We run surveys in the surf zone, where wheeled vehicles bog down and propellers foul in sand and weed.
We want a small amphibious robot built like a sea turtle, which swims and crawls with its flippers.

1. It moves under its own power in the water and over level wet sand with small stones.
2. Each flipper swings through at least 90° fore and aft and 50° both up and down. Its blade turns at least 80° either way.
3. It works in salt water to 10 m depth, sealed to IP68, with sand in the water.
4. It runs for 1 hour on a charge at a mean draw of 60 W, from a 7.4 V supply that suits our chargers.
5. With the flippers straight out it is at most 1,400 mm across, 550 mm long and 200 mm high, over everything.
6. One person carries it down the beach: at most 12 kg.
7. It floats level and rises slowly by itself when the drives stop. We must be able to adjust it at the waterside for fresh water.
8. It works without a tether. It takes pictures of the ground ahead, in dark water too, and feels the ground at each flipper.
9. We can switch it off, charge it and change a limb without opening its dry space.
10. We need five a year.

The maker is a prototype workshop with machining, sheet cutting, printing, casting and electronics assembly. It buys in mouldings, castings, forgings, coatings and standard parts from the usual suppliers.

# The design

## What surf and sand ask

I budget 9.6 kg, so the robot weighs 94 N on land. At 10 m the sea presses with 1,025 × 9.81 × 10 = 0.10 MPa. I also hold a vacuum of 0.04 MPa inside, so the hull carries 0.14 MPa.

Crawling sets the limb loads. The flippers press down to relieve the belly, then sweep back. For the flipper the worst case is a flap drive stalled with the flipper's skeleton end on a stone.

## A small dry space in a wet body

| Choice | Alternative | Why it loses |
|---|---|---|
| Dry tube in a flooded plate frame | Dry box filling the shell, 224 × 378 × 170 mm | Displaces 14 litres, so it needs nearly 15 kg to dive; the limit is 12 |
| Round acrylic tube, 110 outside, 5 wall | Flat sides 100 wide, 5 thick | 0.14 × 100² / (2 × 5²) = 28 MPa, against 0.14 × 110 / (2 × 4) = 1.9 MPa at the tube's bored ends |
| Sealed servos at the joints | Motors in the hull | Twelve turning shafts to seal; now no drive shaft passes the hull |
| Crawling on the belly | Walking with the belly lifted | Needs up to 5.7 N m at the flap axis, over the servo's rating |
| Aluminium wrist plates | Phenolic, like the frame | An estimated 102 MPa at stall leaves phenolic no margin |

Four decks, two above and two below, run beside the tube. Ribs cross between them and bulkheads stand between them, so the frame is a box round the hull. Only 5 mm of lower rib remains under the tube, so two ribs, each 5 thick, stand there at each end.

## Three axes for each flipper

Sweep is upright, flap is level and twist runs along the flipper. The skeleton ends 244 mm from the flap axis in front and 182 mm behind. From the sweep axis it is 374 and 312 mm.

| Axis | Needed | Servo, rated / stall |
|---|---|---|
| Flap | At rated torque: 3.4 / 0.244 = 14 N down in front, 3.4 / 0.182 = 19 N behind; 66 N for all four | 3.4 / 8.4 N m |
| Sweep | 28 N stays on the belly; at an assumed friction of 0.6 it drags with 17 N. The four give 2 × 8.4 + 2 × 10.9 = 39 N: grip limits the front ones to 0.6 × 14 N, rated torque the rear ones to 3.4 / 0.312 | 3.4 / 8.4 N m |
| Twist | 14 N on the blade's edge, 47 mm off axis: 0.7 N m | 1.3 / 3.4 N m |

Lifting the belly takes 23.5 N a limb, which is 5.7 N m in front and 4.3 behind. That is for short spells only.

Two links, 124 mm between centres, fork round each hip. The upper is driven by the sweep horn. The lower turns on a 688 bearing on the servo's rear stub. A stalled rear flap drive pushes with 46 N, and 46 × 312 / 75.5 gives 190 N on that bearing, against a static rating of about 470 N; a stone nearer in, under all 94 N, makes it 273 N at most.

The twist servo carries the flipper on its own shaft. At the spline's root the section modulus is 13.2 mm³. Rated load gives 14 × 207 / 13.2 = 220 MPa and flap stall gives 540 MPa, against a yield of 1,170 MPa for the hardened shaft. A support bearing would relieve it but lengthen the wrist. It isn't in the model yet: it or a thicker shaft must be drawn before release, and fatigue worked out with the spline's notch.

## Soft blades on a stiff root

A rigid blade would pass every stone's knock to the servo. I cast soft silicone round a skeleton of copper rods and phenolic cross plates, which ends well short of the tip. A button pressure sensor lies just beyond the last plate.

## Keeping the tube shut

Each aluminium flange slides in on two O-rings, squeezed by 18%. No screws hold it: the vacuum does, with 0.04 × π/4 × 102² = 330 N. If pressure builds up inside, a relief valve opens at 0.1 bar, which pushes with 82 N. I estimate the O-rings' grip at 145 N, still to be tested. Each acrylic cap is screwed to its flange over a face O-ring.

## Floating level

Tube and caps displace 3.8 litres. Twelve foam slices under the top shell add about 2.5, and the solid parts the rest. The nine foremost reach down round the tube, because the nose is heavier. Trim aims at 1 N of lift in the sea. Fresh water takes away about 2.3 N; removing four steel weights gives back 2.0 N. Six thin plates on the tail frame set the level.

## Power and leads

The pack holds 74 Wh, so an hour at 60 W uses 81% of it. With all servos stalled they draw 8 × 5.5 + 4 × 3.6 = 58 A, and the rest brings it to about 62 A. The power meter takes 90 A and the pack 100 A. Left and right servos have separate 30 A fuses, and the computer has its own.

Leads run along the links in loops that allow for the joints' travel. Every outside lead has an in-line connector.

## Pieces for five robots a year

No moulding tool pays at this volume except simple casting moulds for the flippers.

| Pieces | Material | Process | What it asks of the shape |
|---|---|---|---|
| Frame, hip, shoulder and tray plates, links, cross plates | Phenolic laminate | Routed | Flat; relieved slot corners, tabs, T-slots for nuts |
| Wrist plates | Aluminium 6061-T6 | Laser-cut, anodised | The same joints |
| Tube | Acrylic | Sawn, ends bored | Seats bored to 102, as the cast bore strays |
| Caps | Acrylic | Routed | Cast faces left as seals |
| Flanges | Aluminium 6061-T6 | Turned, milled, anodised | Blind threads |
| Shells, couplings | PA12 | Nylon powder printing | Little: it needs no supports |
| Panels, brackets, spacers, tail frame, battery holder | PETG | Filament printing | One flat side down |
| Idlers | Acetal | Turned | One chucking |
| Root rods | Copper | Sawn, drilled, tapped | Plain hexagon |
| Flippers | Silicone | Cast round the skeleton | Split mould |
| Buoyancy slices | Foam | Cut from slab | Flat slices, 22 thick |
| Trim weights, tail plates | Stainless steel 316 | Laser-cut | Flat |
| Servo board | FR4 | Etched, assembled | Fits the tray |

Servos, horns, bearings, battery, computer, camera, lamp, connectors, cap fittings and screws are bought.

## Building and opening it

1. Join lower ribs and decks; add hips and side panels.
2. Wire tray, front flange and cap on the bench, and slide them into the tube as one.
3. Plug in the rear leads and the battery, fit the rear flange and draw the vacuum.
4. Lay the tube in the ribs and close the upper decks.
5. Add lamp, camera, tail frame, shells and foam, then the limbs.

A limb comes off by opening its upper link, pulling the lower bearing off its stub and parting the connectors. The switch and charging socket sit in the rear cap.

## Check against the brief

| Need | Verdict |
|---|---|
| 1 Swim and crawl | Crawling on level sand is within rated torque by calculation, twist shafts apart; both, and small stones, to be tested |
| 2 Travel | Met: 105° sweep for 90°, ±60° flap for ±50°, ±90° twist for ±80°, one flipper at a time |
| 3 10 m, IP68 | Hull stress is low: 1.9 MPa in the tube, 3 × 1.24 × 0.14 × (43 / 12)² = 7 MPa at the caps' holes, against acrylic's 70 or so; seals, servos and connectors need their makers' rating for 10 m and a test in sandy salt water |
| 4 One hour | To be tested; the pack allows it at 60 W until it ages to 81% of its capacity. Whether the buyer's chargers balance two cells at 2.5 A must be asked |
| 5 Size | Met: about 1,230 × 475 × 176 mm, with leads, fittings and bolt ends, against 1,400 × 550 × 200 |
| 6 Mass | 9.6 kg estimated; to be weighed |
| 7 Floating | To be tested and trimmed in both waters; the belly cover comes off to reach the weights' screws |
| 8 No tether, pictures, touch | No tether: met, on its own battery. Camera and lamp look 20° down; one sensor in each flipper. How far the lamp reaches in dark water, and whether the sensors tell sand from water pressure, is to be tested |
| 9 Closed service | Met: switch, charging socket and limb connectors lie outside the seals |
| 10 Five a year | Met: no process needs a costly tool |

Weak spots, still open; the buyer hasn't yet agreed to their limits and upkeep:

- The twist servo's shaft and bearings have no fatigue margin when crawling at rated torque. Check them for play after each outing.
- Slopes steeper than about 14° and diagonal gaits also take the flap servos over their rating, so they are for short spells.
- Limbs on one side touch when the front one is 23° further back than the rear one. Only the controller prevents it, at 20°; there are no stops or brakes. Bumpers that take a stalled drive, or a separate cut-out, must be added.
- One newton of lift is lost with 0.1 litre of leaked water, so the leak probe must stop the dive early. How much leaks in on the rise from 10 m must be worked out, and foam added if need be.
- The idler bearings need a fresh-water rinse after each outing.

design.py (build123d, millimetres) builds the pieces and their assembly, and ends with product, the parts list, where each made piece names the folder of its shop programs. Part 1 of 3:

FILE: design.py
"""Amphibious sea turtle robot: a dry tube in a flooded plate frame, with four flippers on three servos each.

The head points to -y and the robot's left is +x. A limb's sizes count from its sweep axis, x outward."""
import math
from collections import defaultdict
from functools import cache
from itertools import accumulate

from build123d import *


X, Y, Z = Vector(1, 0, 0), Vector(0, 1, 0), Vector(0, 0, 1)
BASE = (Align.CENTER, Align.CENTER, Align.MIN)
HANG = (Align.CENTER, Align.CENTER, Align.MAX)

# ---- Plates and their joints: tabs in slots, drawn tight by M3 screws with nuts in T-slots, to 0.35 N m above the running torque of the screw's patch
LAMINATE = "phenolic laminate"
ALUMINIUM = "aluminium 6061-T6"
# The wrists carry the whole flipper: 41 MPa in a stroke and 102 at stall. Their screws are drawn to 0.9 N m, and their corners stay shut to 1.5 N m, against 1.2 at stall.
WRIST_METAL = ALUMINIUM
PLATE = 3
BOLT_HOLE, PRINT_HOLE, INSERT_HOLE, LUG_HOLE, WASHER_T = 3.2, 3.4, 4, 4.5, 0.5
BROACH_HOLE, BROACH_NUT_D, BROACH_NUT_H = 4.2, 5.5, 1.5  # M3 broaching nuts, where no spanner reaches
SLOT_PLAY = 0.2
RELIEF, RELIEF_IN = 0.8, 0.55  # dog-bones for a cutter of 1.5
NUT_DEPTH, NUT_POCKET, T_DEPTH = 3.5, (5.7, 3.3), 8
# A joint is (places of its screws, places of its tabs, width of a tab), along the edge.
DECK_JOINT = ((-15, 15), (0,), 14)
LONG_JOINT = ((-25, 0, 25), (-12.5, 12.5), 10)
HIDDEN_JOINT = ((-25, 25), (-12.5, 12.5), 10)
INNER_JOINT = ((-11, 11), (0,), 8)
OUTER_JOINT = ((-19, 0, 19), (-9.5, 9.5), 8)
TRAY_JOINT = ((-22, 22), (0,), 20)
ROOT_JOINT = ((-33, 33), (0,), 20)  # the tray's front screws pull close to the rails, which bear on the ring
RAIL_JOINT = ((-138, -112, -38, 56), (-125, -8, 24), 12)  # along y, clear of the cable ways and the battery holder
RAIL_END_JOINT = ((), (0,), 10)

# ---- Hull
TUBE_D, TUBE_BORE, TUBE_Z, TUBE_FRONT, TUBE_LENGTH = 110, 100, 63, -184, 352
LEAD_LENGTH, LEAD_ANGLE = 3, 20  # the lead-ins that the O-rings pass, on tube and spigot
LEAD_RISE = LEAD_LENGTH * math.tan(math.radians(LEAD_ANGLE))
SEAT_D, SEAT_LENGTH = 102, 24  # bored in both ends, as the cast bore strays by 1
COLLAR, SPIGOT, SPIGOT_D, FLANGE_BORE = 11, 22, SEAT_D - 0.4, 80
RING_GROOVES, GROOVE_W, GROOVE_D = (17, 25), 4, 97.1  # for O-rings 95 x 3, which it stretches by 2%
PRY_W, PRY_DEPTH, PRY_CORNER, PRY_FROM = 16, 2.5, 3, SPIGOT_D / 2 + 0.5  # notches for the levers that draw a flange
FACE_GROOVE_R, FACE_GROOVE_W, FACE_GROOVE_DEPTH = 43.25, 3.3, 1.9  # for an O-ring 84 x 2.5
CAP, CAP_SCREW_R, CAP_SCREWS = 12, 50, 6
TRAY_SCREW_R, TRAY_SCREW_ANGLES = 43.8, (30, 150, 210, 330)  # just above and below the tray's rails
TAP_DEPTH, TAP_DRILL_DEPTH = 7, 8.5
PORT_HOLE, PORT_RINGS = 10.2, ((31, 8, 22.5), (11, 3, 30))  # M10 ports: radius, number, first angle
PENETRATOR_OUT, PORT_SHANK = 16, 20
BAND_W, BAND_T, BAND_SHOULDER, BAND_SQUEEZE = 30, 1, 2, 0.25

# ---- Frame
HIP_X, HIP_Y = 165, 130
DECK_IN, DECK_OUT, DECK_END_OUT, DECK_END, DECK_WAIST = 52, 116, 110, 166, 95
DECK_JOINT_X, LOWER_DECK_TOP, UPPER_DECK_UNDER = 81, 24, 107
LOWER_DECK_UNDER, UPPER_DECK_TOP = LOWER_DECK_TOP - PLATE, UPPER_DECK_UNDER + PLATE
GRID_X, GRID_PITCH, GRID_ROWS = (67, 83, 99), 16, 13
BRACKET_HOLES_X, BRACKET_HOLES_Y = (73, 89), 160.5
RIB_HALF, RIB_TOP, RIB_END_TOP, RIB_FLAT = 106, 131, 119, 14
KEEL_Z, KEEL_END_Z = 2.3, 11  # underside of the lower ribs
LOWER_RIB_Y, LOWER_RIB_T = 10, 5  # a pair under each upper rib, of the links' thicker sheet
BULKHEAD_Y, BULKHEAD_IN, BULKHEAD_OUT, BULKHEAD_ARM = 20, 57, 109, 13
BULKHEAD_HOLE, BULKHEAD_HOLES_Z = 32, (47, 84)
PANEL_Y, PANEL_LENGTH, PANEL_T, PANEL_SCREWS, PANEL_CELL, PANEL_BAR = 16, 150, 3, (-48, 48), 20, 5
LUG_W, LUG_T = 12, 7  # printed lugs with an insert
WEIGHT, WEIGHTS_Y = (26, 48, 6), (-64, 32)  # they come off for fresh water
# With three tail plates a side it lies level in sea water and rises slowly, with 1 N. They are changed from behind at the water; each tilts it by 1.4 degrees.
TAIL_PLATE, TAIL_PLATE_AT, TAIL_PLATE_HOLES, TAIL_PLATES = (48, 24, 3), (82, 31), 32, 3
TAIL_Y, TAIL_T, TAIL_HALF, TAIL_GAP = 206, 8, 106, 3
TAIL_ARM = 17  # depth of its four arms at their roots

# ---- Shells and foam
HEIGHT = 170
TOP_SHELL = dict(half=112, rise=19, front=-160, rear=218, rolls=(15, 7.5), crease=35, wall=2.5)
BOTTOM_SHELL = dict(half=110, rise=13, front=-156, rear=170, rolls=(16, 16), crease=0, wall=2)
SHELL_CORNER, SHELL_FULLNESS = 6, (1, 0.62)
RIM_Z, CEILING = HEIGHT - TOP_SHELL["rise"], HEIGHT - TOP_SHELL["wall"]
NOTCH_W, NOTCH_H = 66, 10
STUD_X, STUD_PITCH, STUD_PAIRS, STUD_SEAT = 7, 44, 7, HEIGHT - 0.2
STUDS_Y = [TAIL_Y - k * STUD_PITCH for k in reversed(range(STUD_PAIRS))]
SHELL_HOLES_X, SHELL_HOLES_Y, NOSE_HOLES_Y = (44, 74), (-20, 20, 60), (-134, -100)  # open holes in the top shell
SHELL_SEAM_Y, SHELL_SEAM = 20, (0.6, 0.3)  # a hairline across the top shell: width and depth
SHELL_LUG_X, SHELL_LUG_Z, SHELL_LUG = 45, 120.5, (10, 9)
BELLY_SCREW_X, BELLY_SCREW_Y, BELLY_SEAT = GRID_X[1], 96, 15
FOAM_T, FOAM_EDGE_TOP, FOAM_SLICES, FOAM_GAP = STUD_PITCH // 2, 157, 13, 7
FOAM_Y = [STUDS_Y[-2] - k * FOAM_T for k in reversed(range(FOAM_SLICES)) if k != FOAM_GAP]  # one is left out between the front and the rear block
DEEP_SLICES, FOAM_KEEL_X, FOAM_KEEL_Z, FOAM_TUBE_GAP = 9, 84, UPPER_DECK_TOP + 1, 2  # the foremost slices reach down round the tube, and carry the heavier nose
FOAM_GROOVE = (8, 3)  # over the heads of the decks' screws

# ---- Servos, measured from the shaft and the upper face of the lugs
BIG = dict(length=60, width=29, offset=15, under=39.5, over=10, lug=(77, 26, 3), holes=(69, 16), boss=(22, 13), shaft=(10, 13.5),
           spline=(8, 15, 22.5), tapped=9, gland=(7, 14, -30))  # giant-size servo case, 15-tooth spline
SMALL = dict(length=40, width=20.2, offset=10, under=26.7, over=8.3, lug=(54.4, 19, 2.4), holes=(49.5, 10), boss=(15, 9.8), shaft=(7, 11),
             spline=(5.9, 25, 15), tapped=7, gland=(5, 5, -22))  # standard servo case, 25-tooth spline
CASE_SCREW_IN, CASE_SCREW_D, CASE_SEAM = 3.8, 3.4, 0.4
HORN_FACE, HORN_DISC = 23, 6  # the horns come with the servos: each is a push fit on its spline, and is screwed down on the shaft's shoulder
HORN_LENGTH, EDGE_BREAK = HORN_FACE - BIG["shaft"][1], 0.4
SWEEP_HORN = dict(d=35, circle=28, hub=16)
FLAP_HORN = dict(d=26, circle=18, hub=13)
TWIST_HORN = dict(d=22, circle=14, face=17.5, disc=4.5)
WINDOW_PLAY = 0.4

# ---- Limb
HIP_TOP_UNDER, HIP_BOTTOM_TOP, HIP_PLATE_HALF, HIP_JOINT_X = 76, 29, 25, -18
HIP_TOP_X, HIP_BOTTOM_X, STUB_BOSS = (-55, 26), (-52, 20), 12
LINK_LENGTH, LINK_TRAIL, LINK_W, LINK_T = 124, 30, 40, 5
ELBOW = Vector(LINK_LENGTH, 0).rotate(Axis.Z, LINK_TRAIL)
UPPER_LINK_UNDER, LOWER_LINK_TOP = HIP_TOP_UNDER + HORN_FACE, 14
IDLER_D, IDLER_T, IDLER_BORE = 44, 7, 13.5
BEARING_BORE, BEARING_D, BEARING_W, BEARING_SEAT = 8, 16, 5, 15.92  # ball bearing 688, hardened stainless, sealed and packed with marine grease, pressed into acetal
FLAP_X, FLAP_Z = 130, 48
BOX_X, BOX_W, BOX_H, BOX_DEPTH, BOX_LID_W, BOX_LID_Z = FLAP_X - BIG["offset"], 84, 63, 40, 76, 26
BOX_FRONT = ELBOW.Y - BOX_DEPTH / 2
SPACER_D, SPACER_NOTCH = 36, (8, 13.5, 2.2)
UPPER_SPACER = UPPER_LINK_UNDER - (FLAP_Z + BOX_LID_Z + PLATE / 2)
LOWER_SPACER = FLAP_Z - BOX_LID_Z - PLATE / 2 - LOWER_LINK_TOP
WRIST_IN, WRIST_OUT, WRIST_Y = 18, 26, BOX_FRONT - HORN_FACE - PLATE / 2
WRIST_W, WRIST_INNER_H, WRIST_OUTER_H, WRIST_SIDE_H = 44, 37, 60, (35, 53)
WRIST_HOLE, WRIST_HOLE_CIRCLES = 2.5, (18, 27)  # a cross of open holes in the front side plate
TWIST_X, TWIST_Z = FLAP_X + WRIST_OUT, FLAP_Z - SMALL["offset"]
COUPLING_X, COUPLING_LENGTH, COUPLING_D, COUPLING_FLOOR = TWIST_X + TWIST_HORN["face"], 21.5, 24, 4
COUPLING_NECK, COUPLING_BAR, COUNTERBORE = (22, 20), (46, 20, 12), 6
LINK_TIES, TIE_W, TIE_T, LEAD_OFFSET = (48, 78), 2.5, 1, 8
ROOT_TIE_X, ROOT_LEAD_Y = COUPLING_X + COUPLING_LENGTH - 2, 10  # where the sensor's lead is tied down on the coupling, near the twist axis

# ---- Flippers: rows of (distance from the root, leading edge, trailing edge, thickness)
ROD_LENGTH, ROD_AF, ROD_BARE, ROD_THREAD = 50, 7, 1, 14
ROD_SCREW, ROD_SCREW_LENGTH, ROD_HEAD, ROD_HOLE = 4, 20, 7, 4.2  # drawn to 1.5 N m, the joints stay shut at the flap servo's stall
ROD_TAP_DRILL, ROD_DRILL_DEPTH = 3.3, ROD_THREAD + 2
ROD_SOCKET, SOCKET_PLAY, SOCKET_BOSS, SOCKET_FLOOR = 14, 0.2, 13, 1.5  # the root rods bend in sockets
CROSS_SCREW_AT, CROSS_SCREW_SEAT = ROD_SOCKET / 2, 7  # a screw from below draws each root rod against its socket's wall
ROOT_ROD_LENGTH = ROD_SOCKET + ROD_BARE + ROD_LENGTH
ROOT_X = COUPLING_X + COUPLING_LENGTH + ROD_BARE
FIN_FULLNESS, CROSS_H = (0.77, 0.77), 10
FRONT_FIN = dict(
    rows=[(0, -21, 27, 16), (5, -28, 30, 17), (13, -35, 33, 18), (27, -41, 37, 19), (50, -46, 40, 19), (75, -47, 41, 19), (100, -45, 39, 19),
          (118, -43, 38, 18), (136, -39, 36, 18), (160, -32, 33, 17), (186, -23, 32, 15), (210, -12, 34, 12), (230, -1, 37, 9), (244, 7, 40, 7),
          (251, 12, 40, 6), (254, 18, 36, 5)],
    bays=[(15, "Root cross plate"), (28.5, "Middle cross plate"), (15, "Tip cross plate")], tape=(100, 136))
REAR_FIN = dict(
    rows=[(0, -21, 23, 15), (5, -25, 26, 16), (14, -29, 29, 17), (32, -33, 32, 18), (54, -35, 34, 18), (70, -36, 34, 18), (86, -36, 35, 18),
          (106, -35, 35, 17), (126, -32, 36, 15), (144, -25, 36, 12), (158, -16, 34, 9), (166, -7, 31, 7), (170, 2, 26, 5)],
    bays=[(15, "Rear cross plate"), (24, "Rear cross plate")], tape=(54, 86))
CROSS_PLATES = {"Root cross plate": (67, 12, (15, 28.5)), "Middle cross plate": (67, 8, (15, 28.5)),
                "Tip cross plate": (40, 8, (15,)), "Rear cross plate": (58, 8, (15, 24))}  # length, thickness, holes from the middle
SENSOR_D, SENSOR_H, SENSOR_LEAD, THIN_LEAD, TAPE_T = 12, 6, 39, 1.5, 0.4
SENSOR_ANGLE = 80  # its lead slants away from the last screw's head, so that the silicone gets between them
SENSOR_WAY = X.rotate(Axis.Z, SENSOR_ANGLE)

# ---- Lamp and camera, on ramps that hang under the front ends of the upper decks
RAMP_ANGLE, RAMP_BACK, RAMP_PAD = 20, -155.5, 10
LAMP_X, LAMP_RAMP = -77, dict(x=(-104, -58), drop=21, length=44, heel=34)
LAMP_D, LAMP_HEAD_D, LAMP_LENGTH, LAMP_HEAD, LENS_D, LAMP_START, LAMP_SINK, LAMP_TIE = 38, 44, 62, 18, 33, 4, 2, 16
CAMERA_X, CAMERA_RAMP = 99, dict(x=(62, 121), drop=33, length=42, heel=38)
CAMERA, CAMERA_WINDOW, CAMERA_SCREWS, CAMERA_FEET = (42, 40, 42), 34, 33, 24
LAMP_WEB, LAMP_WEB_BAR = 3, 2.5  # the open web on the lamp bracket's outer side
PILLAR_H, PILLAR_AF, PILLAR_BOSS = 40, 5.5, 10  # the hexagon post between each bracket and the lower deck
PILLAR_X, PILLAR_TOP = BRACKET_HOLES_X[1], LOWER_DECK_TOP + PILLAR_H
LAMP_GLAND, CAMERA_GLAND, GLAND_OUT = 7, (12, 10), 4
LABEL, LABEL_Z = (46, 14, 0.3), 118  # the flag on the camera's lead

# ---- In-line connectors, at which a limb, the lamp or the camera comes off while the hull stays shut
CONNECTOR_D, CONNECTOR_LENGTH, CONNECTOR_PITCH = 10, 34, 11
FRONT_CONNECTORS, REAR_CONNECTORS = (-62, 58, 52), (DECK_JOINT_X - HIP_X, 63, 65)  # the middle of a limb's four
HIP_LOOP = 36  # the leads bulge behind each hip, so that they stay slack with the limb swept right forward
HEAD_CONNECTORS = (73, -150, 127)  # camera's and lamp's, under the nose of the top shell

# ---- Inside the tube
RING_D, RING_T, RING_WINDOW_R, RING_BAR = 98, 5, 38, 12
TRAY_UNDER, TRAY_W, TRAY_FRONT, TRAY_REAR = 64, 81, TUBE_FRONT + SPIGOT + RING_T, 128  # the harness plug's screws stay 2 clear of the rear flange
TRAY_TOP, RAIL_X, RAIL_H = TRAY_UNDER + PLATE, (TRAY_W + PLATE) / 2, (36, 20)  # a rail on each edge, higher in front: the loaded tray's free end sags 0.3
SHOE_T, SHOE_LEG, SHOE_ARC = 2, 4, 80  # felt over the rim of the socket plate, above and below
SOCKET_PLATE_D, PLUG_WINDOW_R, PLUG_WINDOW_W, PLUG_WINDOW_TOP = TUBE_BORE - 2 * SHOE_T, 41, 60, 61.5
TRAY_SLOTS, TRAY_SLOT = (-80, 99), (9.5, 46)  # cable ways beside the boards, open toward the rails
BATTERY, BATTERY_Y, HOLDER_WALL, HOLDER_SCREWS, HOLDER_EAR = (46, 138, 36), 8, 2.4, (62, 60), 4
BATTERY_PLAY, PAD, PAD_ROOM = 1.6, (40, 120, 3), 2  # a pouch pack's scatter and swelling, taken up by a foam pad
BOARD, BOARD_HOLES, BOARD_Y, BOARD_T, POST_H, POST_STUD, POST_THREAD, POST_HOLE = (70, 130), (62, 122), 10, 1.6, 8, 6, 7, 2.7
COMPUTER, COMPUTER_HOLES, COMPUTER_Y, COMPUTER_SHIFT = (56, 85), (49, 58), -108, 10
MODULES = {"Power meter": ((40, 36, 16), 101, -1), "Step-down converter": ((40, 26, 14), 93, 1), "Bridge amplifier": ((40, 36, 12), -112, -1),
           "Attitude sensor": ((30, 18, 6), -146, -1)}  # size, y, above or below
MODULE_SCREWS, MODULE_EAR = 50, 2.5
XT90_BODY, XT90_NOSE, XT90_POLES, XT90_KEY = (21, 10.4, 20), (19, 8.4, 11), 11, 2.5  # the battery's XT90 plug: width, height and length outside and inside its inlet
XT90_GRIP = 0.05
INLET_DROP, POWER_LEAD, POWER_BEND = 8.5, 5, 15  # the meter's inlet under the tray; leads of 6 mm2 and their bends
SERVO_SOCKETS = [(side * 25, y) for y in (-46, -32, -18, -4, 10, 24) for side in (1, -1)]
SOCKETS = {"supply": (0, 59), "switch": (-18, 60.5), "charge": (19.5, 60.5), "cells": (30, 48), "converter": (0, 28), "lamp": (-14, -59), "bus": (8, -59)}
SUPPLY_PITCH, SUPPLY_HOLE = 14, 4.4
HARNESS_Z, HARNESS_FLANGE, HARNESS_BODY, HARNESS_SCREWS = 85, (69.4, 12.5), (55, 11), 63.5  # a D-sub connector of 37 poles
HARNESS_POST, HARNESS_EAR, HARNESS_BACK = 8, 2, 6
LEAK_PROBE, LEAK_PROBE_Z = (20, 8, 2), 20
BOARD_UNDER, BOARD_CORNER = TRAY_TOP + POST_H, 3

LIMBS = {"front left": (1, -1, (0, 0, 3)), "front right": (-1, -1, (0, -5, 10)), "rear left": (1, 1, (4, 4, -3)), "rear right": (-1, 1, (0, -3, 0))}
RANGES = {"sweep": {-1: (-60, 45), 1: (-45, 60)}, "flap": {-1: (-60, 60), 1: (-60, 60)}, "twist": {-1: (-90, 90), 1: (-90, 90)}}  # front (-1) and rear (1)
SWEEP_LEAD = 20  # the limbs of one side sweep the same ground, and touch from 23: the controller keeps the front sweep less the rear one within this


# ======== Sketches that many pieces share

@cache
def t_slot():
    """The screw's channel and the nut's pocket, in from an edge on y = 0."""
    wide, long = NUT_POCKET
    with BuildSketch() as slot:
        with Locations((0, 1 - (T_DEPTH + 1) / 2)):
            RectangleRounded(BOLT_HOLE, T_DEPTH + 1, RELIEF)
        with Locations((0, -NUT_DEPTH - long / 2)):
            RectangleRounded(wide, long, RELIEF)
        with Locations((0, -NUT_DEPTH - RELIEF)):
            SlotCenterToCenter(wide, 2 * RELIEF)
    return slot.sketch


@cache
def tabs(joint):
    """The tabs that stand out from an edge on y = 0."""
    _, places, wide = joint
    with BuildSketch() as teeth:
        with Locations(*[(at, 0) for at in places]):
            Rectangle(wide, 2 * PLATE)
    return teeth.sketch


@cache
def edge_cuts(joint):
    """T-slots, and reliefs at the roots of the tabs."""
    screws, places, wide = joint
    slot = t_slot()
    with BuildSketch() as cuts:
        for at in screws:
            with Locations((at, 0)):
                add(slot)
        with Locations(*[(at + way * (wide / 2 + RELIEF_IN), RELIEF_IN) for at in places for way in (1, -1)]):
            Circle(RELIEF)
    return cuts.sketch


@cache
def face_cuts(joint, thickness=PLATE):
    """The slots and screw holes that take an edge lying along x."""
    screws, places, wide = joint
    long, high = wide + SLOT_PLAY, thickness + SLOT_PLAY
    with BuildSketch() as cuts:
        with Locations(*[(at, 0) for at in places]):
            Rectangle(long, high)
            with GridLocations(long - 2 * RELIEF_IN, high - 2 * RELIEF_IN, 2, 2):
                Circle(RELIEF)
        for at in screws:
            with Locations((at, 0)):
                Circle(BOLT_HOLE / 2)
    return cuts.sketch


def backward(joint):
    """The same joint, counted from the other end of its edge."""
    screws, places, wide = joint
    return tuple(-at for at in screws), tuple(-at for at in places), wide


def servo_window(servo):
    """The window and lug holes for a servo, about the middle of its case."""
    with BuildSketch() as cuts:
        RectangleRounded(servo["length"] + WINDOW_PLAY, servo["width"] + WINDOW_PLAY, 2)
        with GridLocations(*servo["holes"], 2, 2):
            Circle(LUG_HOLE / 2)
    return cuts.sketch


def spline_points(servo):
    d, teeth, _ = servo["spline"]
    return [tuple(Vector(d / 2 * (0.9 if k % 2 else 1), 0).rotate(Axis.Z, 180 * k / teeth))[:2] for k in range(2 * teeth)]


def circle_of(radius, count, start=0):
    return [Vector(radius, 0).rotate(Axis.Z, start + 360 * k / count) for k in range(count)]


def corners(across, along):
    return [Vector(i * across / 2, j * along / 2) for j in (-1, 1) for i in (-1, 1)]


def turned(x, y, angle=0):
    return Location((x, y), angle)


def flat_piece(outline, edges=(), faces=(), thickness=PLATE):
    """A flat plate about its middle plane. edges and faces: (joint, place), faces also with the mate's thickness; an edge's tabs point to its place's +y."""
    with BuildPart() as plate:
        with BuildSketch():
            add(outline)
            for joint, place in edges:
                add(tabs(joint).moved(place))
                add(edge_cuts(joint).moved(place), mode=Mode.SUBTRACT)
            for joint, place, *mate in faces:
                add(face_cuts(joint, *mate).moved(place), mode=Mode.SUBTRACT)
        extrude(amount=thickness / 2, both=True)
    return plate.part


PORTS = [spot for ring in PORT_RINGS for spot in circle_of(*ring)]
ELBOW_HOLES = circle_of(SWEEP_HORN["circle"] / 2, 4)
TWIST_HOLES = circle_of(TWIST_HORN["circle"] / 2, 4, 45)
TRAY_SCREWS = [Vector(TRAY_SCREW_R, 0).rotate(Axis.Z, angle) for angle in TRAY_SCREW_ANGLES]


# ======== Hull

def make_tube():
    """Each end has a seat for the O-rings, with a lead-in at its mouth and a ramp down to the cast bore."""
    seat, bore = SEAT_D / 2, TUBE_BORE / 2
    end = [(TUBE_D / 2, 0), (seat + LEAD_RISE, 0), (seat, LEAD_LENGTH), (seat, SEAT_LENGTH), (bore, SEAT_LENGTH + (seat - bore) * LEAD_LENGTH / LEAD_RISE)]
    with BuildPart() as tube:
        with BuildSketch(Plane.XZ):
            Polygon(*end, *[(r, TUBE_LENGTH - z) for r, z in reversed(end)], align=None)
        revolve(axis=Axis.Z)
    return tube.part


def make_flange():
    """The cap lies on z = 0; the spigot points to +z."""
    length = COLLAR + SPIGOT
    with BuildPart() as flange:
        Cylinder(TUBE_D / 2, COLLAR, align=BASE)
        Cylinder(SPIGOT_D / 2, length - LEAD_LENGTH, align=BASE)
        with Locations((0, 0, length)):
            Cone(SPIGOT_D / 2, SPIGOT_D / 2 - LEAD_RISE, LEAD_LENGTH, align=HANG)
        Cylinder(FLANGE_BORE / 2, length, align=BASE, mode=Mode.SUBTRACT)
        with BuildSketch(Plane.XZ):
            with Locations(*[(GROOVE_D / 2, z) for z in RING_GROOVES]):
                Rectangle(5, GROOVE_W, align=(Align.MIN, Align.CENTER))
            with Locations((FACE_GROOVE_R, 0)):
                Rectangle(FACE_GROOVE_W, 2 * FACE_GROOVE_DEPTH)
        revolve(axis=Axis.Z, mode=Mode.SUBTRACT)
        with BuildSketch(Plane.XY.offset(COLLAR)):
            with PolarLocations(PRY_FROM, 2, 90):
                RectangleRounded(PRY_W, PRY_W, PRY_CORNER, align=(Align.MIN, Align.CENTER))
        extrude(amount=-PRY_DEPTH, mode=Mode.SUBTRACT)
        for spots, z, align, way in ((circle_of(CAP_SCREW_R, CAP_SCREWS), 0, BASE, 1), (TRAY_SCREWS, length, HANG, -1)):
            with Locations(*[spot + Z * z for spot in spots]):
                Cylinder(1.5, TAP_DEPTH, align=align, mode=Mode.SUBTRACT)
                Cylinder(1.25, TAP_DRILL_DEPTH, align=align, mode=Mode.SUBTRACT)
    return flange.part


def make_end_cap():
    with BuildPart() as cap:
        with BuildSketch():
            Circle(TUBE_D / 2)
            with Locations(*PORTS):
                Circle(PORT_HOLE / 2, mode=Mode.SUBTRACT)
            with PolarLocations(CAP_SCREW_R, CAP_SCREWS):
                Circle(PRINT_HOLE / 2, mode=Mode.SUBTRACT)
        extrude(amount=CAP / 2, both=True)
    return cap.part


def make_port_fitting(head_d, head_h, flutes=0, potted=False):
    """An M10 bulkhead fitting with a groove for its O-ring under the head."""
    with BuildPart() as fitting:
        Cylinder(head_d / 2, head_h, align=BASE)
        fillet(fitting.edges().sort_by(Axis.Z)[-1], 4 if potted else 1.5)
        if potted:
            with Locations((0, 0, head_h)):
                Cone(4.5, 2.8, PENETRATOR_OUT - head_h, align=BASE)
        if flutes:
            with Locations((0, 0, head_h / 2)), PolarLocations(head_d / 2 + 0.5, flutes):
                Cylinder(1, head_h, align=BASE, mode=Mode.SUBTRACT)
        Cylinder(7.3, 1.15, align=BASE, mode=Mode.SUBTRACT)
        Cylinder(5.4, 1.15, align=BASE)
        Cylinder(5, PORT_SHANK, align=HANG)
    return fitting.part


def make_tube_band():
    """The ribs' seat, wound up to a shoulder between the upper rib and each lower one so that the hull can't slide."""
    with BuildPart() as band:
        Cylinder(TUBE_D / 2 + BAND_T + BAND_SHOULDER, 2 * (LOWER_RIB_Y - SLOT_PLAY) - LOWER_RIB_T)
        Cylinder(TUBE_D, PLATE + 2 * SLOT_PLAY, mode=Mode.SUBTRACT)
        Cylinder(TUBE_D / 2 + BAND_T, BAND_W)
        Cylinder(TUBE_D / 2, BAND_W, mode=Mode.SUBTRACT)
    return band.part


# ======== Tray and electronics

TRAY_BAR_Y = TRAY_UNDER + PLATE / 2 - TUBE_Z


def make_tray_ring():
    """The cross plate that holds the tray to the front flange."""
    with BuildSketch() as windows:
        Circle(RING_WINDOW_R)
        with Locations((0, TRAY_BAR_Y)):
            Rectangle(RING_D, RING_BAR, mode=Mode.SUBTRACT)
        fillet(windows.vertices(), 3)
    with BuildSketch() as outline:
        Circle(RING_D / 2)
        add(windows.sketch, mode=Mode.SUBTRACT)
        with Locations(*TRAY_SCREWS):
            Circle(BOLT_HOLE / 2, mode=Mode.SUBTRACT)
    return flat_piece(outline.sketch, faces=[(ROOT_JOINT, turned(0, TRAY_BAR_Y))], thickness=RING_T)


def make_tray_rail():
    """Stands on edge about the tube's axis; x runs along the tube. It is pushed against the ring while its screws are drawn."""
    front, rear = (high / 2 for high in RAIL_H)
    with BuildSketch() as outline:
        Polygon((TRAY_FRONT, -front), (TRAY_REAR, -rear), (TRAY_REAR, rear), (TRAY_FRONT, front), align=None)
    return flat_piece(outline.sketch, edges=[(RAIL_END_JOINT, turned(TRAY_REAR, 0, -90))], faces=[(RAIL_JOINT, turned(0, TRAY_BAR_Y))])


def make_socket_plate():
    """The cross plate at the tray's rear end. It carries the socket for the rear cap's leads; the battery's plug and both its leads pass the window."""
    with BuildSketch() as window:
        with Locations((0, PLUG_WINDOW_TOP - TUBE_Z)):
            Rectangle(PLUG_WINDOW_W, TUBE_BORE, align=(Align.CENTER, Align.MAX))
        Circle(PLUG_WINDOW_R, mode=Mode.INTERSECT)
        fillet(window.vertices(), 4)
    with BuildSketch() as outline:
        Circle(SOCKET_PLATE_D / 2)
        add(window.sketch, mode=Mode.SUBTRACT)
        with Locations((0, HARNESS_Z - TUBE_Z)):
            RectangleRounded(HARNESS_BODY[0] + WINDOW_PLAY, HARNESS_BODY[1] + WINDOW_PLAY, 2, mode=Mode.SUBTRACT)
            with GridLocations(HARNESS_SCREWS, 0, 2, 1):
                Circle(BOLT_HOLE / 2, mode=Mode.SUBTRACT)
    return flat_piece(outline.sketch, faces=[(TRAY_JOINT, turned(0, TRAY_BAR_Y)), *[(RAIL_END_JOINT, turned(side * RAIL_X, 0, 90)) for side in (1, -1)]])


def make_tray_shoe():
    """A felt strip folded over the socket plate's rim, about +x. It fills the cast bore, and keeps every hard edge off the O-rings' seat."""
    rim = SOCKET_PLATE_D / 2
    with BuildPart() as shoe:
        with BuildSketch(Plane.XZ.rotated((0, 0, -SHOE_ARC / 2))):
            with Locations((rim - SHOE_LEG, 0)):
                Rectangle(SHOE_LEG + SHOE_T, PLATE + 2 * SHOE_T, align=(Align.MIN, Align.CENTER))
                Rectangle(SHOE_LEG, PLATE, align=(Align.MIN, Align.CENTER), mode=Mode.SUBTRACT)
        revolve(axis=Axis.Z, revolution_arc=SHOE_ARC)
    return shoe.part


def make_harness_socket():
    """Its flange lies on z = 0; two tapped posts take its own screws from below and the plug's from above."""
    with BuildPart() as socket:
        with BuildSketch():
            RectangleRounded(*HARNESS_FLANGE, 1)
        extrude(amount=1)
        with BuildSketch(Plane.XY.offset(-PLATE - HARNESS_BACK)):
            RectangleRounded(*HARNESS_BODY, 2.5)
        extrude(amount=PLATE + HARNESS_BACK + HARNESS_POST)
        with GridLocations(HARNESS_SCREWS, 0, 2, 1):
            Cylinder(2.5, HARNESS_POST, align=BASE)
            Cylinder(1.5, HARNESS_POST, align=BASE, mode=Mode.SUBTRACT)
    return socket.part


def make_harness_plug():
    """What stands out of the socket when it is plugged in."""
    with BuildPart() as plug:
        with BuildSketch():
            RectangleRounded(*HARNESS_FLANGE, 1)
            with GridLocations(HARNESS_SCREWS, 0, 2, 1):
                Circle(BOLT_HOLE / 2, mode=Mode.SUBTRACT)
        extrude(amount=HARNESS_EAR)
        with BuildSketch():
            RectangleRounded(*HARNESS_BODY, 2.5)
        extrude(amount=HARNESS_BACK)
    return plug.part


def make_leak_probe():
    with BuildPart() as probe:
        Box(*LEAK_PROBE, align=BASE)
    return probe.part


BOARD_POSTS = [spot + Y * BOARD_Y for spot in corners(*BOARD_HOLES)]
HOLDER_HOLES = [spot + Y * BATTERY_Y for spot in corners(*HOLDER_SCREWS)]
COMPUTER_POSTS = [spot + Y * (COMPUTER_Y + COMPUTER_SHIFT) for spot in corners(*COMPUTER_HOLES)]
MODULE_HOLES = {name: [Vector(way * MODULE_SCREWS / 2, y) if above > 0 else Vector(way * MODULE_SCREWS / 2, y + 5) for way in (1, -1)]
                for name, (_, y, above) in MODULES.items()}


def make_tray():
    with BuildSketch() as outline:
        with Locations((0, (TRAY_FRONT + TRAY_REAR) / 2)):
            RectangleRounded(TRAY_W, TRAY_REAR - TRAY_FRONT, 1)
        with Locations(*BOARD_POSTS, *COMPUTER_POSTS):
            Circle(POST_HOLE / 2, mode=Mode.SUBTRACT)
        with Locations(*HOLDER_HOLES):
            Circle(BROACH_HOLE / 2, mode=Mode.SUBTRACT)
        with Locations(*[spot for holes in MODULE_HOLES.values() for spot in holes]):
            Circle(BOLT_HOLE / 2, mode=Mode.SUBTRACT)
        with Locations(*[(side * TRAY_W / 2, y) for side in (1, -1) for y in TRAY_SLOTS]):
            RectangleRounded(2 * TRAY_SLOT[0], TRAY_SLOT[1], 4, mode=Mode.SUBTRACT)
    return flat_piece(outline.sketch, edges=[(ROOT_JOINT, turned(0, TRAY_FRONT, 180)), (TRAY_JOINT, turned(0, TRAY_REAR)),
                                             (RAIL_JOINT, turned(-TRAY_W / 2, 0, 90)), (backward(RAIL_JOINT), turned(TRAY_W / 2, 0, -90))])


def make_battery():
    with BuildPart() as pack:
        Box(*BATTERY, align=HANG)
        fillet(pack.edges().filter_by(Axis.Y), 3)
    return pack.part


def xt90_section(wide, high):
    """Two corners are cut off at the minus pole, so that the plug goes in one way only."""
    with BuildSketch() as section:
        Rectangle(wide, high)
        chamfer(section.vertices().group_by(Axis.X)[0], XT90_KEY)
    return section.sketch


def make_battery_plug():
    """Its shoulder lies on z = 0, and its nose points to -z."""
    body, nose = xt90_section(*XT90_BODY[:2]), xt90_section(*XT90_NOSE[:2])
    with BuildPart() as plug:
        extrude(body, amount=XT90_BODY[2], dir=Z)
        extrude(nose, amount=XT90_NOSE[2], dir=-Z)
    return plug.part


def make_battery_pad():
    with BuildPart() as pad:
        Box(*PAD, align=BASE)
    return pad.part


def make_battery_holder():
    """An open trough that hangs from z = 0 on screws from below, with low end walls over which the leads leave."""
    wide, long, deep = Vector(BATTERY) + (BATTERY_PLAY, BATTERY_PLAY, PAD_ROOM)
    with BuildPart() as holder:
        Box(wide + 2 * HOLDER_WALL, long + 2 * HOLDER_WALL, deep + HOLDER_WALL, align=HANG)
        with BuildSketch(Plane.XZ):
            reach = HOLDER_SCREWS[0] / 2 + 5
            Polygon((-reach, 0), (-reach, -HOLDER_EAR), (-wide / 2, -16), (wide / 2, -16), (reach, -HOLDER_EAR), (reach, 0), align=None)
        extrude(amount=HOLDER_SCREWS[1] / 2 + 6, both=True)
        Box(wide, long, deep, align=HANG, mode=Mode.SUBTRACT)
        Box(wide - 10, 2 * long, deep - 12, align=HANG, mode=Mode.SUBTRACT)
        with GridLocations(*HOLDER_SCREWS, 2, 2):
            Cylinder(PRINT_HOLE / 2, deep, align=HANG, mode=Mode.SUBTRACT)
            with Locations((0, 0, -HOLDER_EAR)):
                Cylinder(COUNTERBORE / 2 + 0.3, deep, align=HANG, mode=Mode.SUBTRACT)
    return holder.part


def make_servo_board():
    with BuildPart() as board:
        with BuildSketch():
            RectangleRounded(*BOARD, BOARD_CORNER)
            with GridLocations(*BOARD_HOLES, 2, 2):
                Circle(POST_HOLE / 2, mode=Mode.SUBTRACT)
            with Locations(SOCKETS["supply"]), GridLocations(SUPPLY_PITCH, 0, 2, 1):
                Circle(SUPPLY_HOLE / 2, mode=Mode.SUBTRACT)
        extrude(amount=BOARD_T)
    return board.part


def make_post(d, flats, high):
    """A hexagon standoff on z = 0, with its stud below and its thread above."""
    with BuildPart() as post:
        with BuildSketch():
            RegularPolygon(flats / 2, 6, major_radius=False)
        extrude(amount=high)
        Cylinder(d / 2, POST_STUD, align=HANG)
        with Locations((0, 0, high)):
            Cylinder(d / 2, POST_THREAD, align=HANG, mode=Mode.SUBTRACT)
    return post.part


def make_computer():
    """The usual 85 x 56 board with M2.5 holes on 58 x 49: sockets at the front, heat sink, pin header with its tails."""
    with BuildPart() as computer:
        with BuildSketch():
            RectangleRounded(*COMPUTER, 3)
            with Locations((0, COMPUTER_SHIFT)), GridLocations(*COMPUTER_HOLES, 2, 2):
                Circle(POST_HOLE / 2, mode=Mode.SUBTRACT)
        extrude(amount=BOARD_T)
        with Locations((0, 9 - COMPUTER[1] / 2, BOARD_T)), GridLocations(18, 0, 3, 1):
            Box(14, 18, 15, align=BASE)
        with Locations((0, COMPUTER_SHIFT, BOARD_T)):
            Box(22, 22, 3, align=BASE)
            with GridLocations(4, 0, 6, 1):
                Box(1.5, 22, 9, align=BASE)
            with Locations((COMPUTER_HOLES[0] / 2, 0)):
                Box(5, 50, 8.5, align=BASE)
                Box(3.2, 49, BOARD_T + 2, align=HANG)
    return computer.part


def make_module(name, inlet=False):
    """A potted module with two ears; the meter has an XT90 inlet in its -y face."""
    size, _, above = MODULES[name]
    pocket = Plane((0, -size[1] / 2, INLET_DROP), x_dir=X, z_dir=Y) * xt90_section(XT90_NOSE[0], XT90_NOSE[1] - XT90_GRIP)
    with BuildPart() as module:
        Box(*size, align=BASE)
        fillet(module.edges().filter_by(Axis.Z), 2)
        with BuildSketch():
            with Locations((0, 0 if above > 0 else -5)):
                SlotCenterToCenter(MODULE_SCREWS, 8)
                with GridLocations(MODULE_SCREWS, 0, 2, 1):
                    Circle(BOLT_HOLE / 2, mode=Mode.SUBTRACT)
        extrude(amount=MODULE_EAR)
        if inlet:
            extrude(pocket, amount=XT90_NOSE[2] + 0.5, dir=Y, mode=Mode.SUBTRACT)
    return module.part


# ======== Frame

def make_deck():
    """A fixed support, upper or lower: it carries two hips, the ribs and a grid of holes for weights and ties."""
    with BuildSketch() as outline:
        half = [(DECK_OUT, DECK_WAIST), (DECK_END_OUT, DECK_WAIST + 12), (DECK_END_OUT, DECK_END), (DECK_IN, DECK_END)]
        Polygon(*half, *[(x, -y) for x, y in reversed(half)], align=None)
        fillet(outline.vertices(), 12)
        with Locations(*[(x, 0) for x in GRID_X]), GridLocations(0, GRID_PITCH, 1, GRID_ROWS):
            Circle(BOLT_HOLE / 2, mode=Mode.SUBTRACT)
        with Locations(*[(x, end * BRACKET_HOLES_Y) for x in BRACKET_HOLES_X for end in (1, -1)]):
            Circle(BOLT_HOLE / 2, mode=Mode.SUBTRACT)
        with Locations((BELLY_SCREW_X, BELLY_SCREW_Y), (BELLY_SCREW_X, -BELLY_SCREW_Y)):
            Circle(BROACH_HOLE / 2, mode=Mode.SUBTRACT)
    rows = [(-BULKHEAD_Y, PLATE), (-LOWER_RIB_Y, LOWER_RIB_T), (0, PLATE), (LOWER_RIB_Y, LOWER_RIB_T), (BULKHEAD_Y, PLATE)]
    return flat_piece(outline.sketch, faces=[(DECK_JOINT, turned(DECK_JOINT_X, end * HIP_Y + y), mate) for end in (1, -1) for y, mate in rows])


def rib_arch():
    """The top of the upper ribs, on which the foam lies."""
    with BuildLine() as top:
        Line((-RIB_FLAT, RIB_TOP), (RIB_FLAT, RIB_TOP))
        for side in (1, -1):
            TangentArc((side * RIB_FLAT, RIB_TOP), (side * RIB_HALF, RIB_END_TOP), tangent=(side, 0))
    return top.line


def make_upper_rib():
    top = rib_arch()
    with BuildSketch() as outline:
        with BuildLine():
            add(top)
            Polyline((RIB_HALF, RIB_END_TOP), (RIB_HALF, UPPER_DECK_TOP), (-RIB_HALF, UPPER_DECK_TOP), (-RIB_HALF, RIB_END_TOP))
        make_face()
        fillet(outline.vertices().filter_by_position(Axis.Y, RIB_END_TOP - 1, RIB_END_TOP + 1), 5)
        with Locations((0, TUBE_Z)):
            Circle(TUBE_D / 2 + BAND_T - BAND_SQUEEZE, mode=Mode.SUBTRACT)
        with Locations((SHELL_LUG_X, SHELL_LUG_Z), (-SHELL_LUG_X, SHELL_LUG_Z)):
            Circle(BOLT_HOLE / 2, mode=Mode.SUBTRACT)
    return flat_piece(outline.sketch, edges=[(DECK_JOINT, turned(side * DECK_JOINT_X, UPPER_DECK_TOP, 180)) for side in (1, -1)])


def make_lower_rib():
    half = RIB_HALF - 2
    with BuildSketch() as outline:
        with BuildLine():
            ThreePointArc((-half, KEEL_END_Z), (0, KEEL_Z), (half, KEEL_END_Z))
            Polyline((half, KEEL_END_Z), (half, LOWER_DECK_UNDER), (-half, LOWER_DECK_UNDER), (-half, KEEL_END_Z))
        make_face()
        fillet(outline.vertices().group_by(Axis.Y)[0], 3)
        with Locations((0, TUBE_Z)):
            Circle(TUBE_D / 2 + BAND_T - BAND_SQUEEZE, mode=Mode.SUBTRACT)
    return flat_piece(outline.sketch, edges=[(DECK_JOINT, turned(side * DECK_JOINT_X, LOWER_DECK_UNDER)) for side in (1, -1)], thickness=LOWER_RIB_T)


def make_bulkhead():
    """Stands between the decks; its arm is a side of the hip box."""
    inner, outer, middle = (x - HIP_X for x in (BULKHEAD_IN, BULKHEAD_OUT, DECK_JOINT_X))
    with BuildSketch() as outline:
        Polygon((inner, LOWER_DECK_TOP), (outer, LOWER_DECK_TOP), (outer, HIP_BOTTOM_TOP), (BULKHEAD_ARM, HIP_BOTTOM_TOP), (BULKHEAD_ARM, HIP_TOP_UNDER),
                (outer, HIP_TOP_UNDER), (outer, UPPER_DECK_UNDER), (inner, UPPER_DECK_UNDER), align=None)
        fillet(outline.vertices().filter_by_position(Axis.X, outer - 1, outer + 1).filter_by_position(Axis.Y, HIP_BOTTOM_TOP - 1, HIP_TOP_UNDER + 1), RELIEF)
        with Locations(*[(middle, z) for z in BULKHEAD_HOLES_Z]):
            Circle(BULKHEAD_HOLE / 2, mode=Mode.SUBTRACT)
    return flat_piece(outline.sketch, edges=[(DECK_JOINT, turned(middle, UPPER_DECK_UNDER)), (DECK_JOINT, turned(middle, LOWER_DECK_TOP, 180)),
                                             (LONG_JOINT, turned(HIP_JOINT_X, HIP_TOP_UNDER)), (HIDDEN_JOINT, turned(HIP_JOINT_X, HIP_BOTTOM_TOP, 180))])


def make_side_panel():
    """A lattice between the decks; its outer face is z = 0 and its lugs point to +z."""
    high, reach = UPPER_DECK_UNDER - LOWER_DECK_TOP, DECK_OUT - GRID_X[-1]
    with BuildPart() as panel:
        with BuildSketch():
            RectangleRounded(PANEL_LENGTH, high, 3)
            opening = PANEL_CELL / math.sqrt(2) - PANEL_BAR
            for columns, rows in ((7, 3), (6, 2)):
                with GridLocations(PANEL_CELL, PANEL_CELL, columns, rows):
                    RectangleRounded(opening, opening, 1, rotation=45, mode=Mode.SUBTRACT)
        extrude(amount=PANEL_T)
        with Locations(*[(x, way * (high - LUG_T) / 2) for x in PANEL_SCREWS for way in (1, -1)]):
            Box(LUG_W, LUG_T, reach + 5, align=BASE)
            with Locations((0, 0, reach)):
                Cylinder(INSERT_HOLE / 2, LUG_T, rotation=(90, 0, 0), mode=Mode.SUBTRACT)
    return panel.part


def make_trim_weight():
    with BuildPart() as weight:
        with BuildSketch():
            RectangleRounded(*WEIGHT[:2], 4)
            with GridLocations(0, 2 * GRID_PITCH, 1, 2):
                Circle(1.5, mode=Mode.SUBTRACT)  # tapped M3
        extrude(amount=WEIGHT[2] / 2, both=True)
    return weight.part


TAIL_PLATE_SPOTS = [Vector(side * TAIL_PLATE_AT[0], TAIL_PLATE_AT[1]) for side in (1, -1)]


def make_tail_plate():
    with BuildPart() as plate:
        with BuildSketch():
            RectangleRounded(*TAIL_PLATE[:2], 4)
            with GridLocations(TAIL_PLATE_HOLES, 0, 2, 1):
                Circle(PRINT_HOLE / 2, mode=Mode.SUBTRACT)
        extrude(amount=TAIL_PLATE[2] / 2, both=True)
    return plate.part

def make_tail_frame():
    """An arch behind the rear cap that ties the top shell to all four decks; its rear face is z = 0."""
    reach = TAIL_Y + TAIL_T / 2 - BRACKET_HOLES_Y
    with BuildPart() as frame:
        with BuildSketch():
            with BuildLine():
                ThreePointArc((-TAIL_HALF, FOAM_EDGE_TOP - 2), (0, CEILING), (TAIL_HALF, FOAM_EDGE_TOP - 2))
                Polyline((TAIL_HALF, FOAM_EDGE_TOP - 2), (TAIL_HALF, LOWER_DECK_TOP), (-TAIL_HALF, LOWER_DECK_TOP), (-TAIL_HALF, FOAM_EDGE_TOP - 2))
            make_face()
            with Locations((0, TUBE_Z)):
                Circle(TUBE_D / 2 + TAIL_GAP, mode=Mode.SUBTRACT)
                Rectangle(TUBE_D + 2 * TAIL_GAP, TUBE_Z, align=(Align.CENTER, Align.MAX), mode=Mode.SUBTRACT)
            with Locations((82, 65), (-82, 65)):
                RectangleRounded(34, 44, 8, mode=Mode.SUBTRACT)  # cable windows
            with Locations((68, 133), (-68, 133)):
                RectangleRounded(62, 32, 10, mode=Mode.SUBTRACT)
            with Locations(*TAIL_PLATE_SPOTS), GridLocations(TAIL_PLATE_HOLES, 0, 2, 1):
                Circle(INSERT_HOLE / 2, mode=Mode.SUBTRACT)
        extrude(amount=TAIL_T)
        arm = [(0, 0), (TAIL_ARM, 0), (TAIL_ARM, TAIL_T), (LUG_T, reach - 5), (LUG_T, reach + 5), (0, reach + 5)]
        for deck, way in ((LOWER_DECK_TOP, 1), (UPPER_DECK_UNDER, -1)):
            for x in (BRACKET_HOLES_X[1], -BRACKET_HOLES_X[1]):
                with BuildSketch(Plane.YZ.offset(x)):
                    Polygon(*[(deck + way * high, out) for high, out in arm], align=None)
                extrude(amount=LUG_W / 2, both=True)
                with Locations((x, deck, reach)):
                    Cylinder(INSERT_HOLE / 2, 2 * LUG_T + 1, rotation=(90, 0, 0), mode=Mode.SUBTRACT)
        with Locations(*[(side * STUD_X, CEILING, TAIL_T / 2) for side in (1, -1)]):
            Cylinder(INSERT_HOLE / 2, 2 * LUG_T, rotation=(90, 0, 0), mode=Mode.SUBTRACT)
    return frame.part


# ======== Shells and foam

def arch(middle, across, up, powers):
    """Half of a full oval, from middle + across over middle + up to middle - across. Powers of 1 give an ellipse, smaller ones fill its corners."""
    turns = [math.radians(a) for a in (0, 9, 20, 34, 51, 70, 90, 110, 129, 146, 160, 171, 180)]
    bend = lambda v, power: math.copysign(abs(round(v, 9)) ** power, v)
    unit = [Vector(bend(math.cos(a), powers[0]), bend(math.sin(a), powers[1])) for a in turns]
    steps = [0, *accumulate((b - a).length for a, b in zip(unit, unit[1:]))]
    return Edge.make_spline([middle + across * p.X + up * p.Y for p in unit], tangents=[up, -up], parameters=steps, scale=False)


def shell_section(y, half, rise):
    """A shallow arch with round shoulders, standing on z = 0."""
    return Face(Wire([arch(Y * y, X * half, Z * rise, SHELL_FULLNESS), Edge.make_line((-half, y, 0), (half, y, 0))]))


def shell_body(half, rise, front, rear, rolls, crease, wall, inside=False):
    """The shell's outer body, or the room in it: a long arch that rolls over at both ends. The front roll starts at the angle crease, which leaves an edge across the nose."""
    less = wall * inside
    with BuildPart() as body:
        extrude(shell_section(front + rolls[0], half - less, rise - less), amount=rear - front - sum(rolls), dir=Y)
        for start, depth, first in ((front + rolls[0], less - rolls[0], crease), (rear - rolls[1], rolls[1] - less, 0)):
            turns = [math.radians(first + (75 - first) * k / 5) for k in range(6)]
            rows = [((math.sin(a) - math.sin(turns[0])) / (math.sin(turns[-1]) - math.sin(turns[0])), math.cos(a) / math.cos(turns[0])) for a in turns]
            loft([shell_section(start + depth * out, half - less - SHELL_CORNER * (1 - high) ** 2, (rise - less) * high) for out, high in rows])
    return body.part


def make_top_shell():
    """Its rim lies on z = 0."""
    outside, room = shell_body(**TOP_SHELL), shell_body(**TOP_SHELL, inside=True)
    lug_front, (seam_w, seam_depth) = -HIP_Y + PLATE / 2, SHELL_SEAM
    over, under = (shell_section(SHELL_SEAM_Y - seam_w / 2, TOP_SHELL["half"] + grow, TOP_SHELL["rise"] + grow) for grow in (1, -seam_depth))
    with BuildPart() as shell:
        add(outside)
        extrude(over - under, amount=seam_w, dir=Y, mode=Mode.SUBTRACT)
        add(room, mode=Mode.SUBTRACT)
        with BuildSketch(Plane.XZ.offset(-TOP_SHELL["front"] + 1)):
            radius = (NOTCH_W ** 2 / 4 + NOTCH_H ** 2) / (2 * NOTCH_H)
            with Locations((0, NOTCH_H - radius)):
                Circle(radius)
        extrude(amount=-TOP_SHELL["rolls"][0], mode=Mode.SUBTRACT)
        with Locations(*[(side * SHELL_LUG_X, lug_front, SHELL_LUG_Z - RIM_Z) for side in (1, -1)]):
            with Locations((0, 0, -5)):
                Box(*SHELL_LUG, CEILING - SHELL_LUG_Z + 5, align=(Align.CENTER, Align.MIN, Align.MIN))
            Cylinder(INSERT_HOLE / 2, 2 * SHELL_LUG[1], rotation=(90, 0, 0), mode=Mode.SUBTRACT)
        with Locations(*[(side * STUD_X, y, STUD_SEAT - RIM_Z) for side in (1, -1) for y in STUDS_Y]):
            Cylinder(3.5, 2, align=BASE, mode=Mode.SUBTRACT)
            Cylinder(PRINT_HOLE / 2, 10, rotation=(0, 0, 90), mode=Mode.SUBTRACT)
        holes = [(x, y) for x in SHELL_HOLES_X for y in SHELL_HOLES_Y] + [(STUD_X, y) for y in NOSE_HOLES_Y]
        with Locations(*[(side * x, y, 0) for x, y in holes for side in (1, -1)]):
            Cylinder(PRINT_HOLE / 2, 2 * TOP_SHELL["rise"], align=BASE, mode=Mode.SUBTRACT)
    return shell.part


def make_bottom_shell():
    """The belly skid, crown up, with its rim on z = 0."""
    outside, room = shell_body(**BOTTOM_SHELL), shell_body(**BOTTOM_SHELL, inside=True)
    rise = BOTTOM_SHELL["rise"]
    bosses = corners(2 * BELLY_SCREW_X, 2 * BELLY_SCREW_Y)
    with BuildPart() as shell:
        add(outside)
        add(room, mode=Mode.SUBTRACT)
        with Locations((0, 0, rise - TUBE_Z)):
            Cylinder(TUBE_D / 2 + 1.5, TUBE_LENGTH, rotation=(90, 0, 0), mode=Mode.SUBTRACT)
        with Locations(*[spot + Z * (rise - LOWER_DECK_UNDER) for spot in bosses]):
            Cylinder(6, LOWER_DECK_UNDER - 4.2, align=BASE)
            Cylinder(PRINT_HOLE / 2, LOWER_DECK_UNDER, align=BASE, mode=Mode.SUBTRACT)
        with Locations(*[spot + Z * (rise - BELLY_SEAT) for spot in bosses]):
            Cylinder(COUNTERBORE / 2 + 0.3, BELLY_SEAT, align=BASE, mode=Mode.SUBTRACT)
        with GridLocations(50, 70, 2, 4):
            Cylinder(2.5, 2 * rise, align=BASE, mode=Mode.SUBTRACT)  # drains
    return shell.part


def make_foam_slice(bolted=False, deep=False):
    top = rib_arch()
    with BuildPart() as foam:
        with BuildSketch():
            with BuildLine():
                add(top)
                ThreePointArc((-RIB_HALF, FOAM_EDGE_TOP), (0, CEILING), (RIB_HALF, FOAM_EDGE_TOP))
                for side in (1, -1):
                    Line((side * RIB_HALF, RIB_END_TOP), (side * RIB_HALF, FOAM_EDGE_TOP))
            make_face()
            if deep:
                with Locations((0, FOAM_KEEL_Z)):
                    Rectangle(2 * FOAM_KEEL_X, RIM_Z - FOAM_KEEL_Z, align=BASE[1:])
                    with GridLocations(2 * (DECK_JOINT_X + DECK_JOINT[0][0]), 0, 2, 1):
                        Rectangle(*FOAM_GROOVE, align=BASE[1:], mode=Mode.SUBTRACT)
                    if bolted:
                        Rectangle(2 * RIB_FLAT, RIB_TOP - FOAM_KEEL_Z, align=BASE[1:], mode=Mode.SUBTRACT)
                with Locations((0, TUBE_Z)):
                    Circle(TUBE_D / 2 + FOAM_TUBE_GAP, mode=Mode.SUBTRACT)
        extrude(amount=FOAM_T / 2, both=True)
        if bolted:
            with Locations((STUD_X, RIB_TOP), (-STUD_X, RIB_TOP)):
                Cylinder(PRINT_HOLE / 2, HEIGHT, rotation=(90, 0, 0), mode=Mode.SUBTRACT)
    return foam.part


# ======== Lamp and camera

RAMP_DOWN = Vector(0, -1, 0).rotate(Axis.X, RAMP_ANGLE)
RAMP_UP = Z.rotate(Axis.X, RAMP_ANGLE)
RAMP_ORIGIN = Vector(0, RAMP_BACK, UPPER_DECK_UNDER)


def on_ramp(ramp, x, along, above):
    """A point over a ramp, from the back of the pad under the deck."""
    return Vector(x, -RAMP_PAD, -ramp["drop"]) + RAMP_DOWN * along + RAMP_UP * above


def ramp_profile(ramp):
    top, toe, under = on_ramp(ramp, 0, 0, 0), on_ramp(ramp, 0, ramp["length"], 0), on_ramp(ramp, 0, ramp["length"], -5)
    return [(0, 0), (-RAMP_PAD, 0), (top.Y, top.Z), (toe.Y, toe.Z), (under.Y, under.Z), (0, -ramp["heel"])]


def lamp_axis(along):
    return on_ramp(LAMP_RAMP, LAMP_X, LAMP_START + along, LAMP_D / 2 - LAMP_SINK)


def pillar_top(side):
    """From the back of a bracket's pad."""
    return Vector(side * PILLAR_X, -BRACKET_HOLES_Y, PILLAR_TOP) - RAMP_ORIGIN


def make_lamp_bracket():
    (left, right), profile = LAMP_RAMP["x"], ramp_profile(LAMP_RAMP)
    with BuildPart() as bracket:
        with BuildSketch(Plane.YZ.offset(left)):
            Polygon(*profile, align=None)
        extrude(amount=right - left)
        with BuildSketch(Plane.YZ.offset(left)):
            Polygon(*profile[1:4], align=None)
            offset(amount=-LAMP_WEB_BAR, kind=Kind.INTERSECTION, mode=Mode.SUBTRACT)
        extrude(amount=LAMP_WEB)
        with Locations(pillar_top(-1)):
            Box(PILLAR_BOSS, PILLAR_BOSS, PILLAR_BOSS, align=BASE)
            Cylinder(INSERT_HOLE / 2, LUG_T, align=BASE, mode=Mode.SUBTRACT)
        with Locations(Plane(lamp_axis(0), x_dir=X, z_dir=RAMP_DOWN)):
            Cylinder(LAMP_D / 2, LAMP_LENGTH, align=BASE, mode=Mode.SUBTRACT)  # the cradle
        with Locations(Plane(lamp_axis(LAMP_TIE), x_dir=X, z_dir=RAMP_DOWN)):
            add(make_lamp_tie(0.3), mode=Mode.SUBTRACT)
        with Locations(*[(-x, -BRACKET_HOLES_Y - RAMP_BACK, 0) for x in BRACKET_HOLES_X]):
            Cylinder(INSERT_HOLE / 2, LUG_T, align=HANG, mode=Mode.SUBTRACT)
    return bracket.part


def make_lamp_tie(play=0):
    """A cable tie round the lamp and through a tunnel under the cradle; -y points into the bracket."""
    with BuildPart() as tie:
        with BuildSketch():
            for grow, mode in ((1.2 + play, Mode.ADD), (-play, Mode.SUBTRACT)):
                with Locations((0, -2)):
                    SlotCenterToCenter(4, LAMP_D + 2 * grow, rotation=90, mode=mode)
        extrude(amount=1.8 + play, both=True)
        with Locations((0, LAMP_D / 2 + 3)):
            Box(7, 5, 6)
    return tie.part


def make_lamp():
    with BuildPart() as lamp:
        Cylinder(LAMP_D / 2, LAMP_LENGTH, align=BASE)
        with Locations((0, 0, LAMP_LENGTH)):
            Cylinder(LAMP_HEAD_D / 2, LAMP_HEAD, align=HANG)
        ends = lamp.edges().filter_by(GeomType.CIRCLE).sort_by(Axis.Z)
        chamfer([ends[0], ends[-1]], 2)
        with Locations(*[(0, 0, LAMP_LENGTH - LAMP_HEAD - 4 - 5 * k) for k in range(4)]):
            Torus(LAMP_D / 2, 1.5, mode=Mode.SUBTRACT)
        with Locations((0, 0, LAMP_LENGTH)):
            Cylinder(LENS_D / 2, 5, align=HANG, mode=Mode.SUBTRACT)
        with Locations((-LAMP_D / 2, 0, LAMP_GLAND)):
            Cylinder(3.5, 2 * GLAND_OUT, rotation=(0, 90, 0))
    return lamp.part


def make_pane(d):
    with BuildPart() as pane:
        Cylinder(d / 2, 4, align=BASE)
    return pane.part


def make_camera_bracket():
    left, right = CAMERA_RAMP["x"]
    shelf = CAMERA_X - CAMERA[0] / 2 - 1
    with BuildPart() as bracket:
        with BuildSketch(Plane.YZ.offset(left)):
            Polygon(*ramp_profile(CAMERA_RAMP), align=None)
        extrude(amount=right - left)
        with Locations(pillar_top(1)):
            Box(PILLAR_BOSS, PILLAR_BOSS, PILLAR_BOSS, align=BASE)
            Cylinder(INSERT_HOLE / 2, LUG_T, align=BASE, mode=Mode.SUBTRACT)
        with BuildSketch(Plane.XY.offset(1)):
            Polygon((left, -RAMP_PAD - 14), (left, -60), (shelf, -60), (shelf, -RAMP_PAD - 36), align=None)
        extrude(amount=-HEIGHT, mode=Mode.SUBTRACT)
        with Locations((DECK_END_OUT - 10, 0, 0)):
            Box(right, 3 * RAMP_PAD, CAMERA_RAMP["drop"] - 6, align=(Align.MIN, Align.CENTER, Align.MAX), mode=Mode.SUBTRACT)
        with Locations(*[(x, -BRACKET_HOLES_Y - RAMP_BACK, 0) for x in BRACKET_HOLES_X]):
            Cylinder(INSERT_HOLE / 2, LUG_T, align=HANG, mode=Mode.SUBTRACT)
        for side in (1, -1):
            with Locations(Plane(on_ramp(CAMERA_RAMP, CAMERA_X + side * CAMERA_FEET / 2, CAMERA[2] / 2, -4), x_dir=X, z_dir=RAMP_UP)):
                Cylinder(PRINT_HOLE / 2, 10, mode=Mode.SUBTRACT)
                Cylinder(COUNTERBORE / 2 + 0.3, 12, align=HANG, mode=Mode.SUBTRACT)
    return bracket.part


def make_camera():
    """It looks along +z and stands on its -y face; the lead leaves toward -x."""
    wide, high, long = CAMERA
    with BuildPart() as camera:
        Box(wide, high, long, align=BASE)
        fillet(camera.edges().filter_by(Axis.Z), 2)
        with Locations((0, 0, long)):
            Cylinder(CAMERA_WINDOW / 2, 5, align=HANG, mode=Mode.SUBTRACT)
            with GridLocations(CAMERA_SCREWS, CAMERA_SCREWS, 2, 2):
                Cylinder(1.5, 9, align=HANG, mode=Mode.SUBTRACT)
        with Locations(*[(side * CAMERA_FEET / 2, -high / 2, long / 2) for side in (1, -1)]):
            Cylinder(1.5, 14, rotation=(90, 0, 0), mode=Mode.SUBTRACT)
        with Locations((-wide / 2, *CAMERA_GLAND)):
            Cylinder(4.5, 2 * GLAND_OUT, rotation=(0, 90, 0))
    return camera.part


def make_cable_label():
    """A flag folded round a lead of 4 that lies on the z axis."""
    long, high, thick = LABEL
    with BuildPart() as label:
        with BuildSketch():
            Circle(2 + thick)
            Rectangle(long, thick, align=(Align.MIN, Align.CENTER))
            Circle(2, mode=Mode.SUBTRACT)
        extrude(amount=high / 2, both=True)
    return label.part


def make_lead_connector():
    """Plug and socket, mated, with the ring that locks them."""
    with BuildPart() as connector:
        Cylinder(CONNECTOR_D / 2 - 1, CONNECTOR_LENGTH)
        chamfer(connector.edges().filter_by(GeomType.CIRCLE), 1)
        Cylinder(CONNECTOR_D / 2, CONNECTOR_LENGTH / 3)
    return connector.part
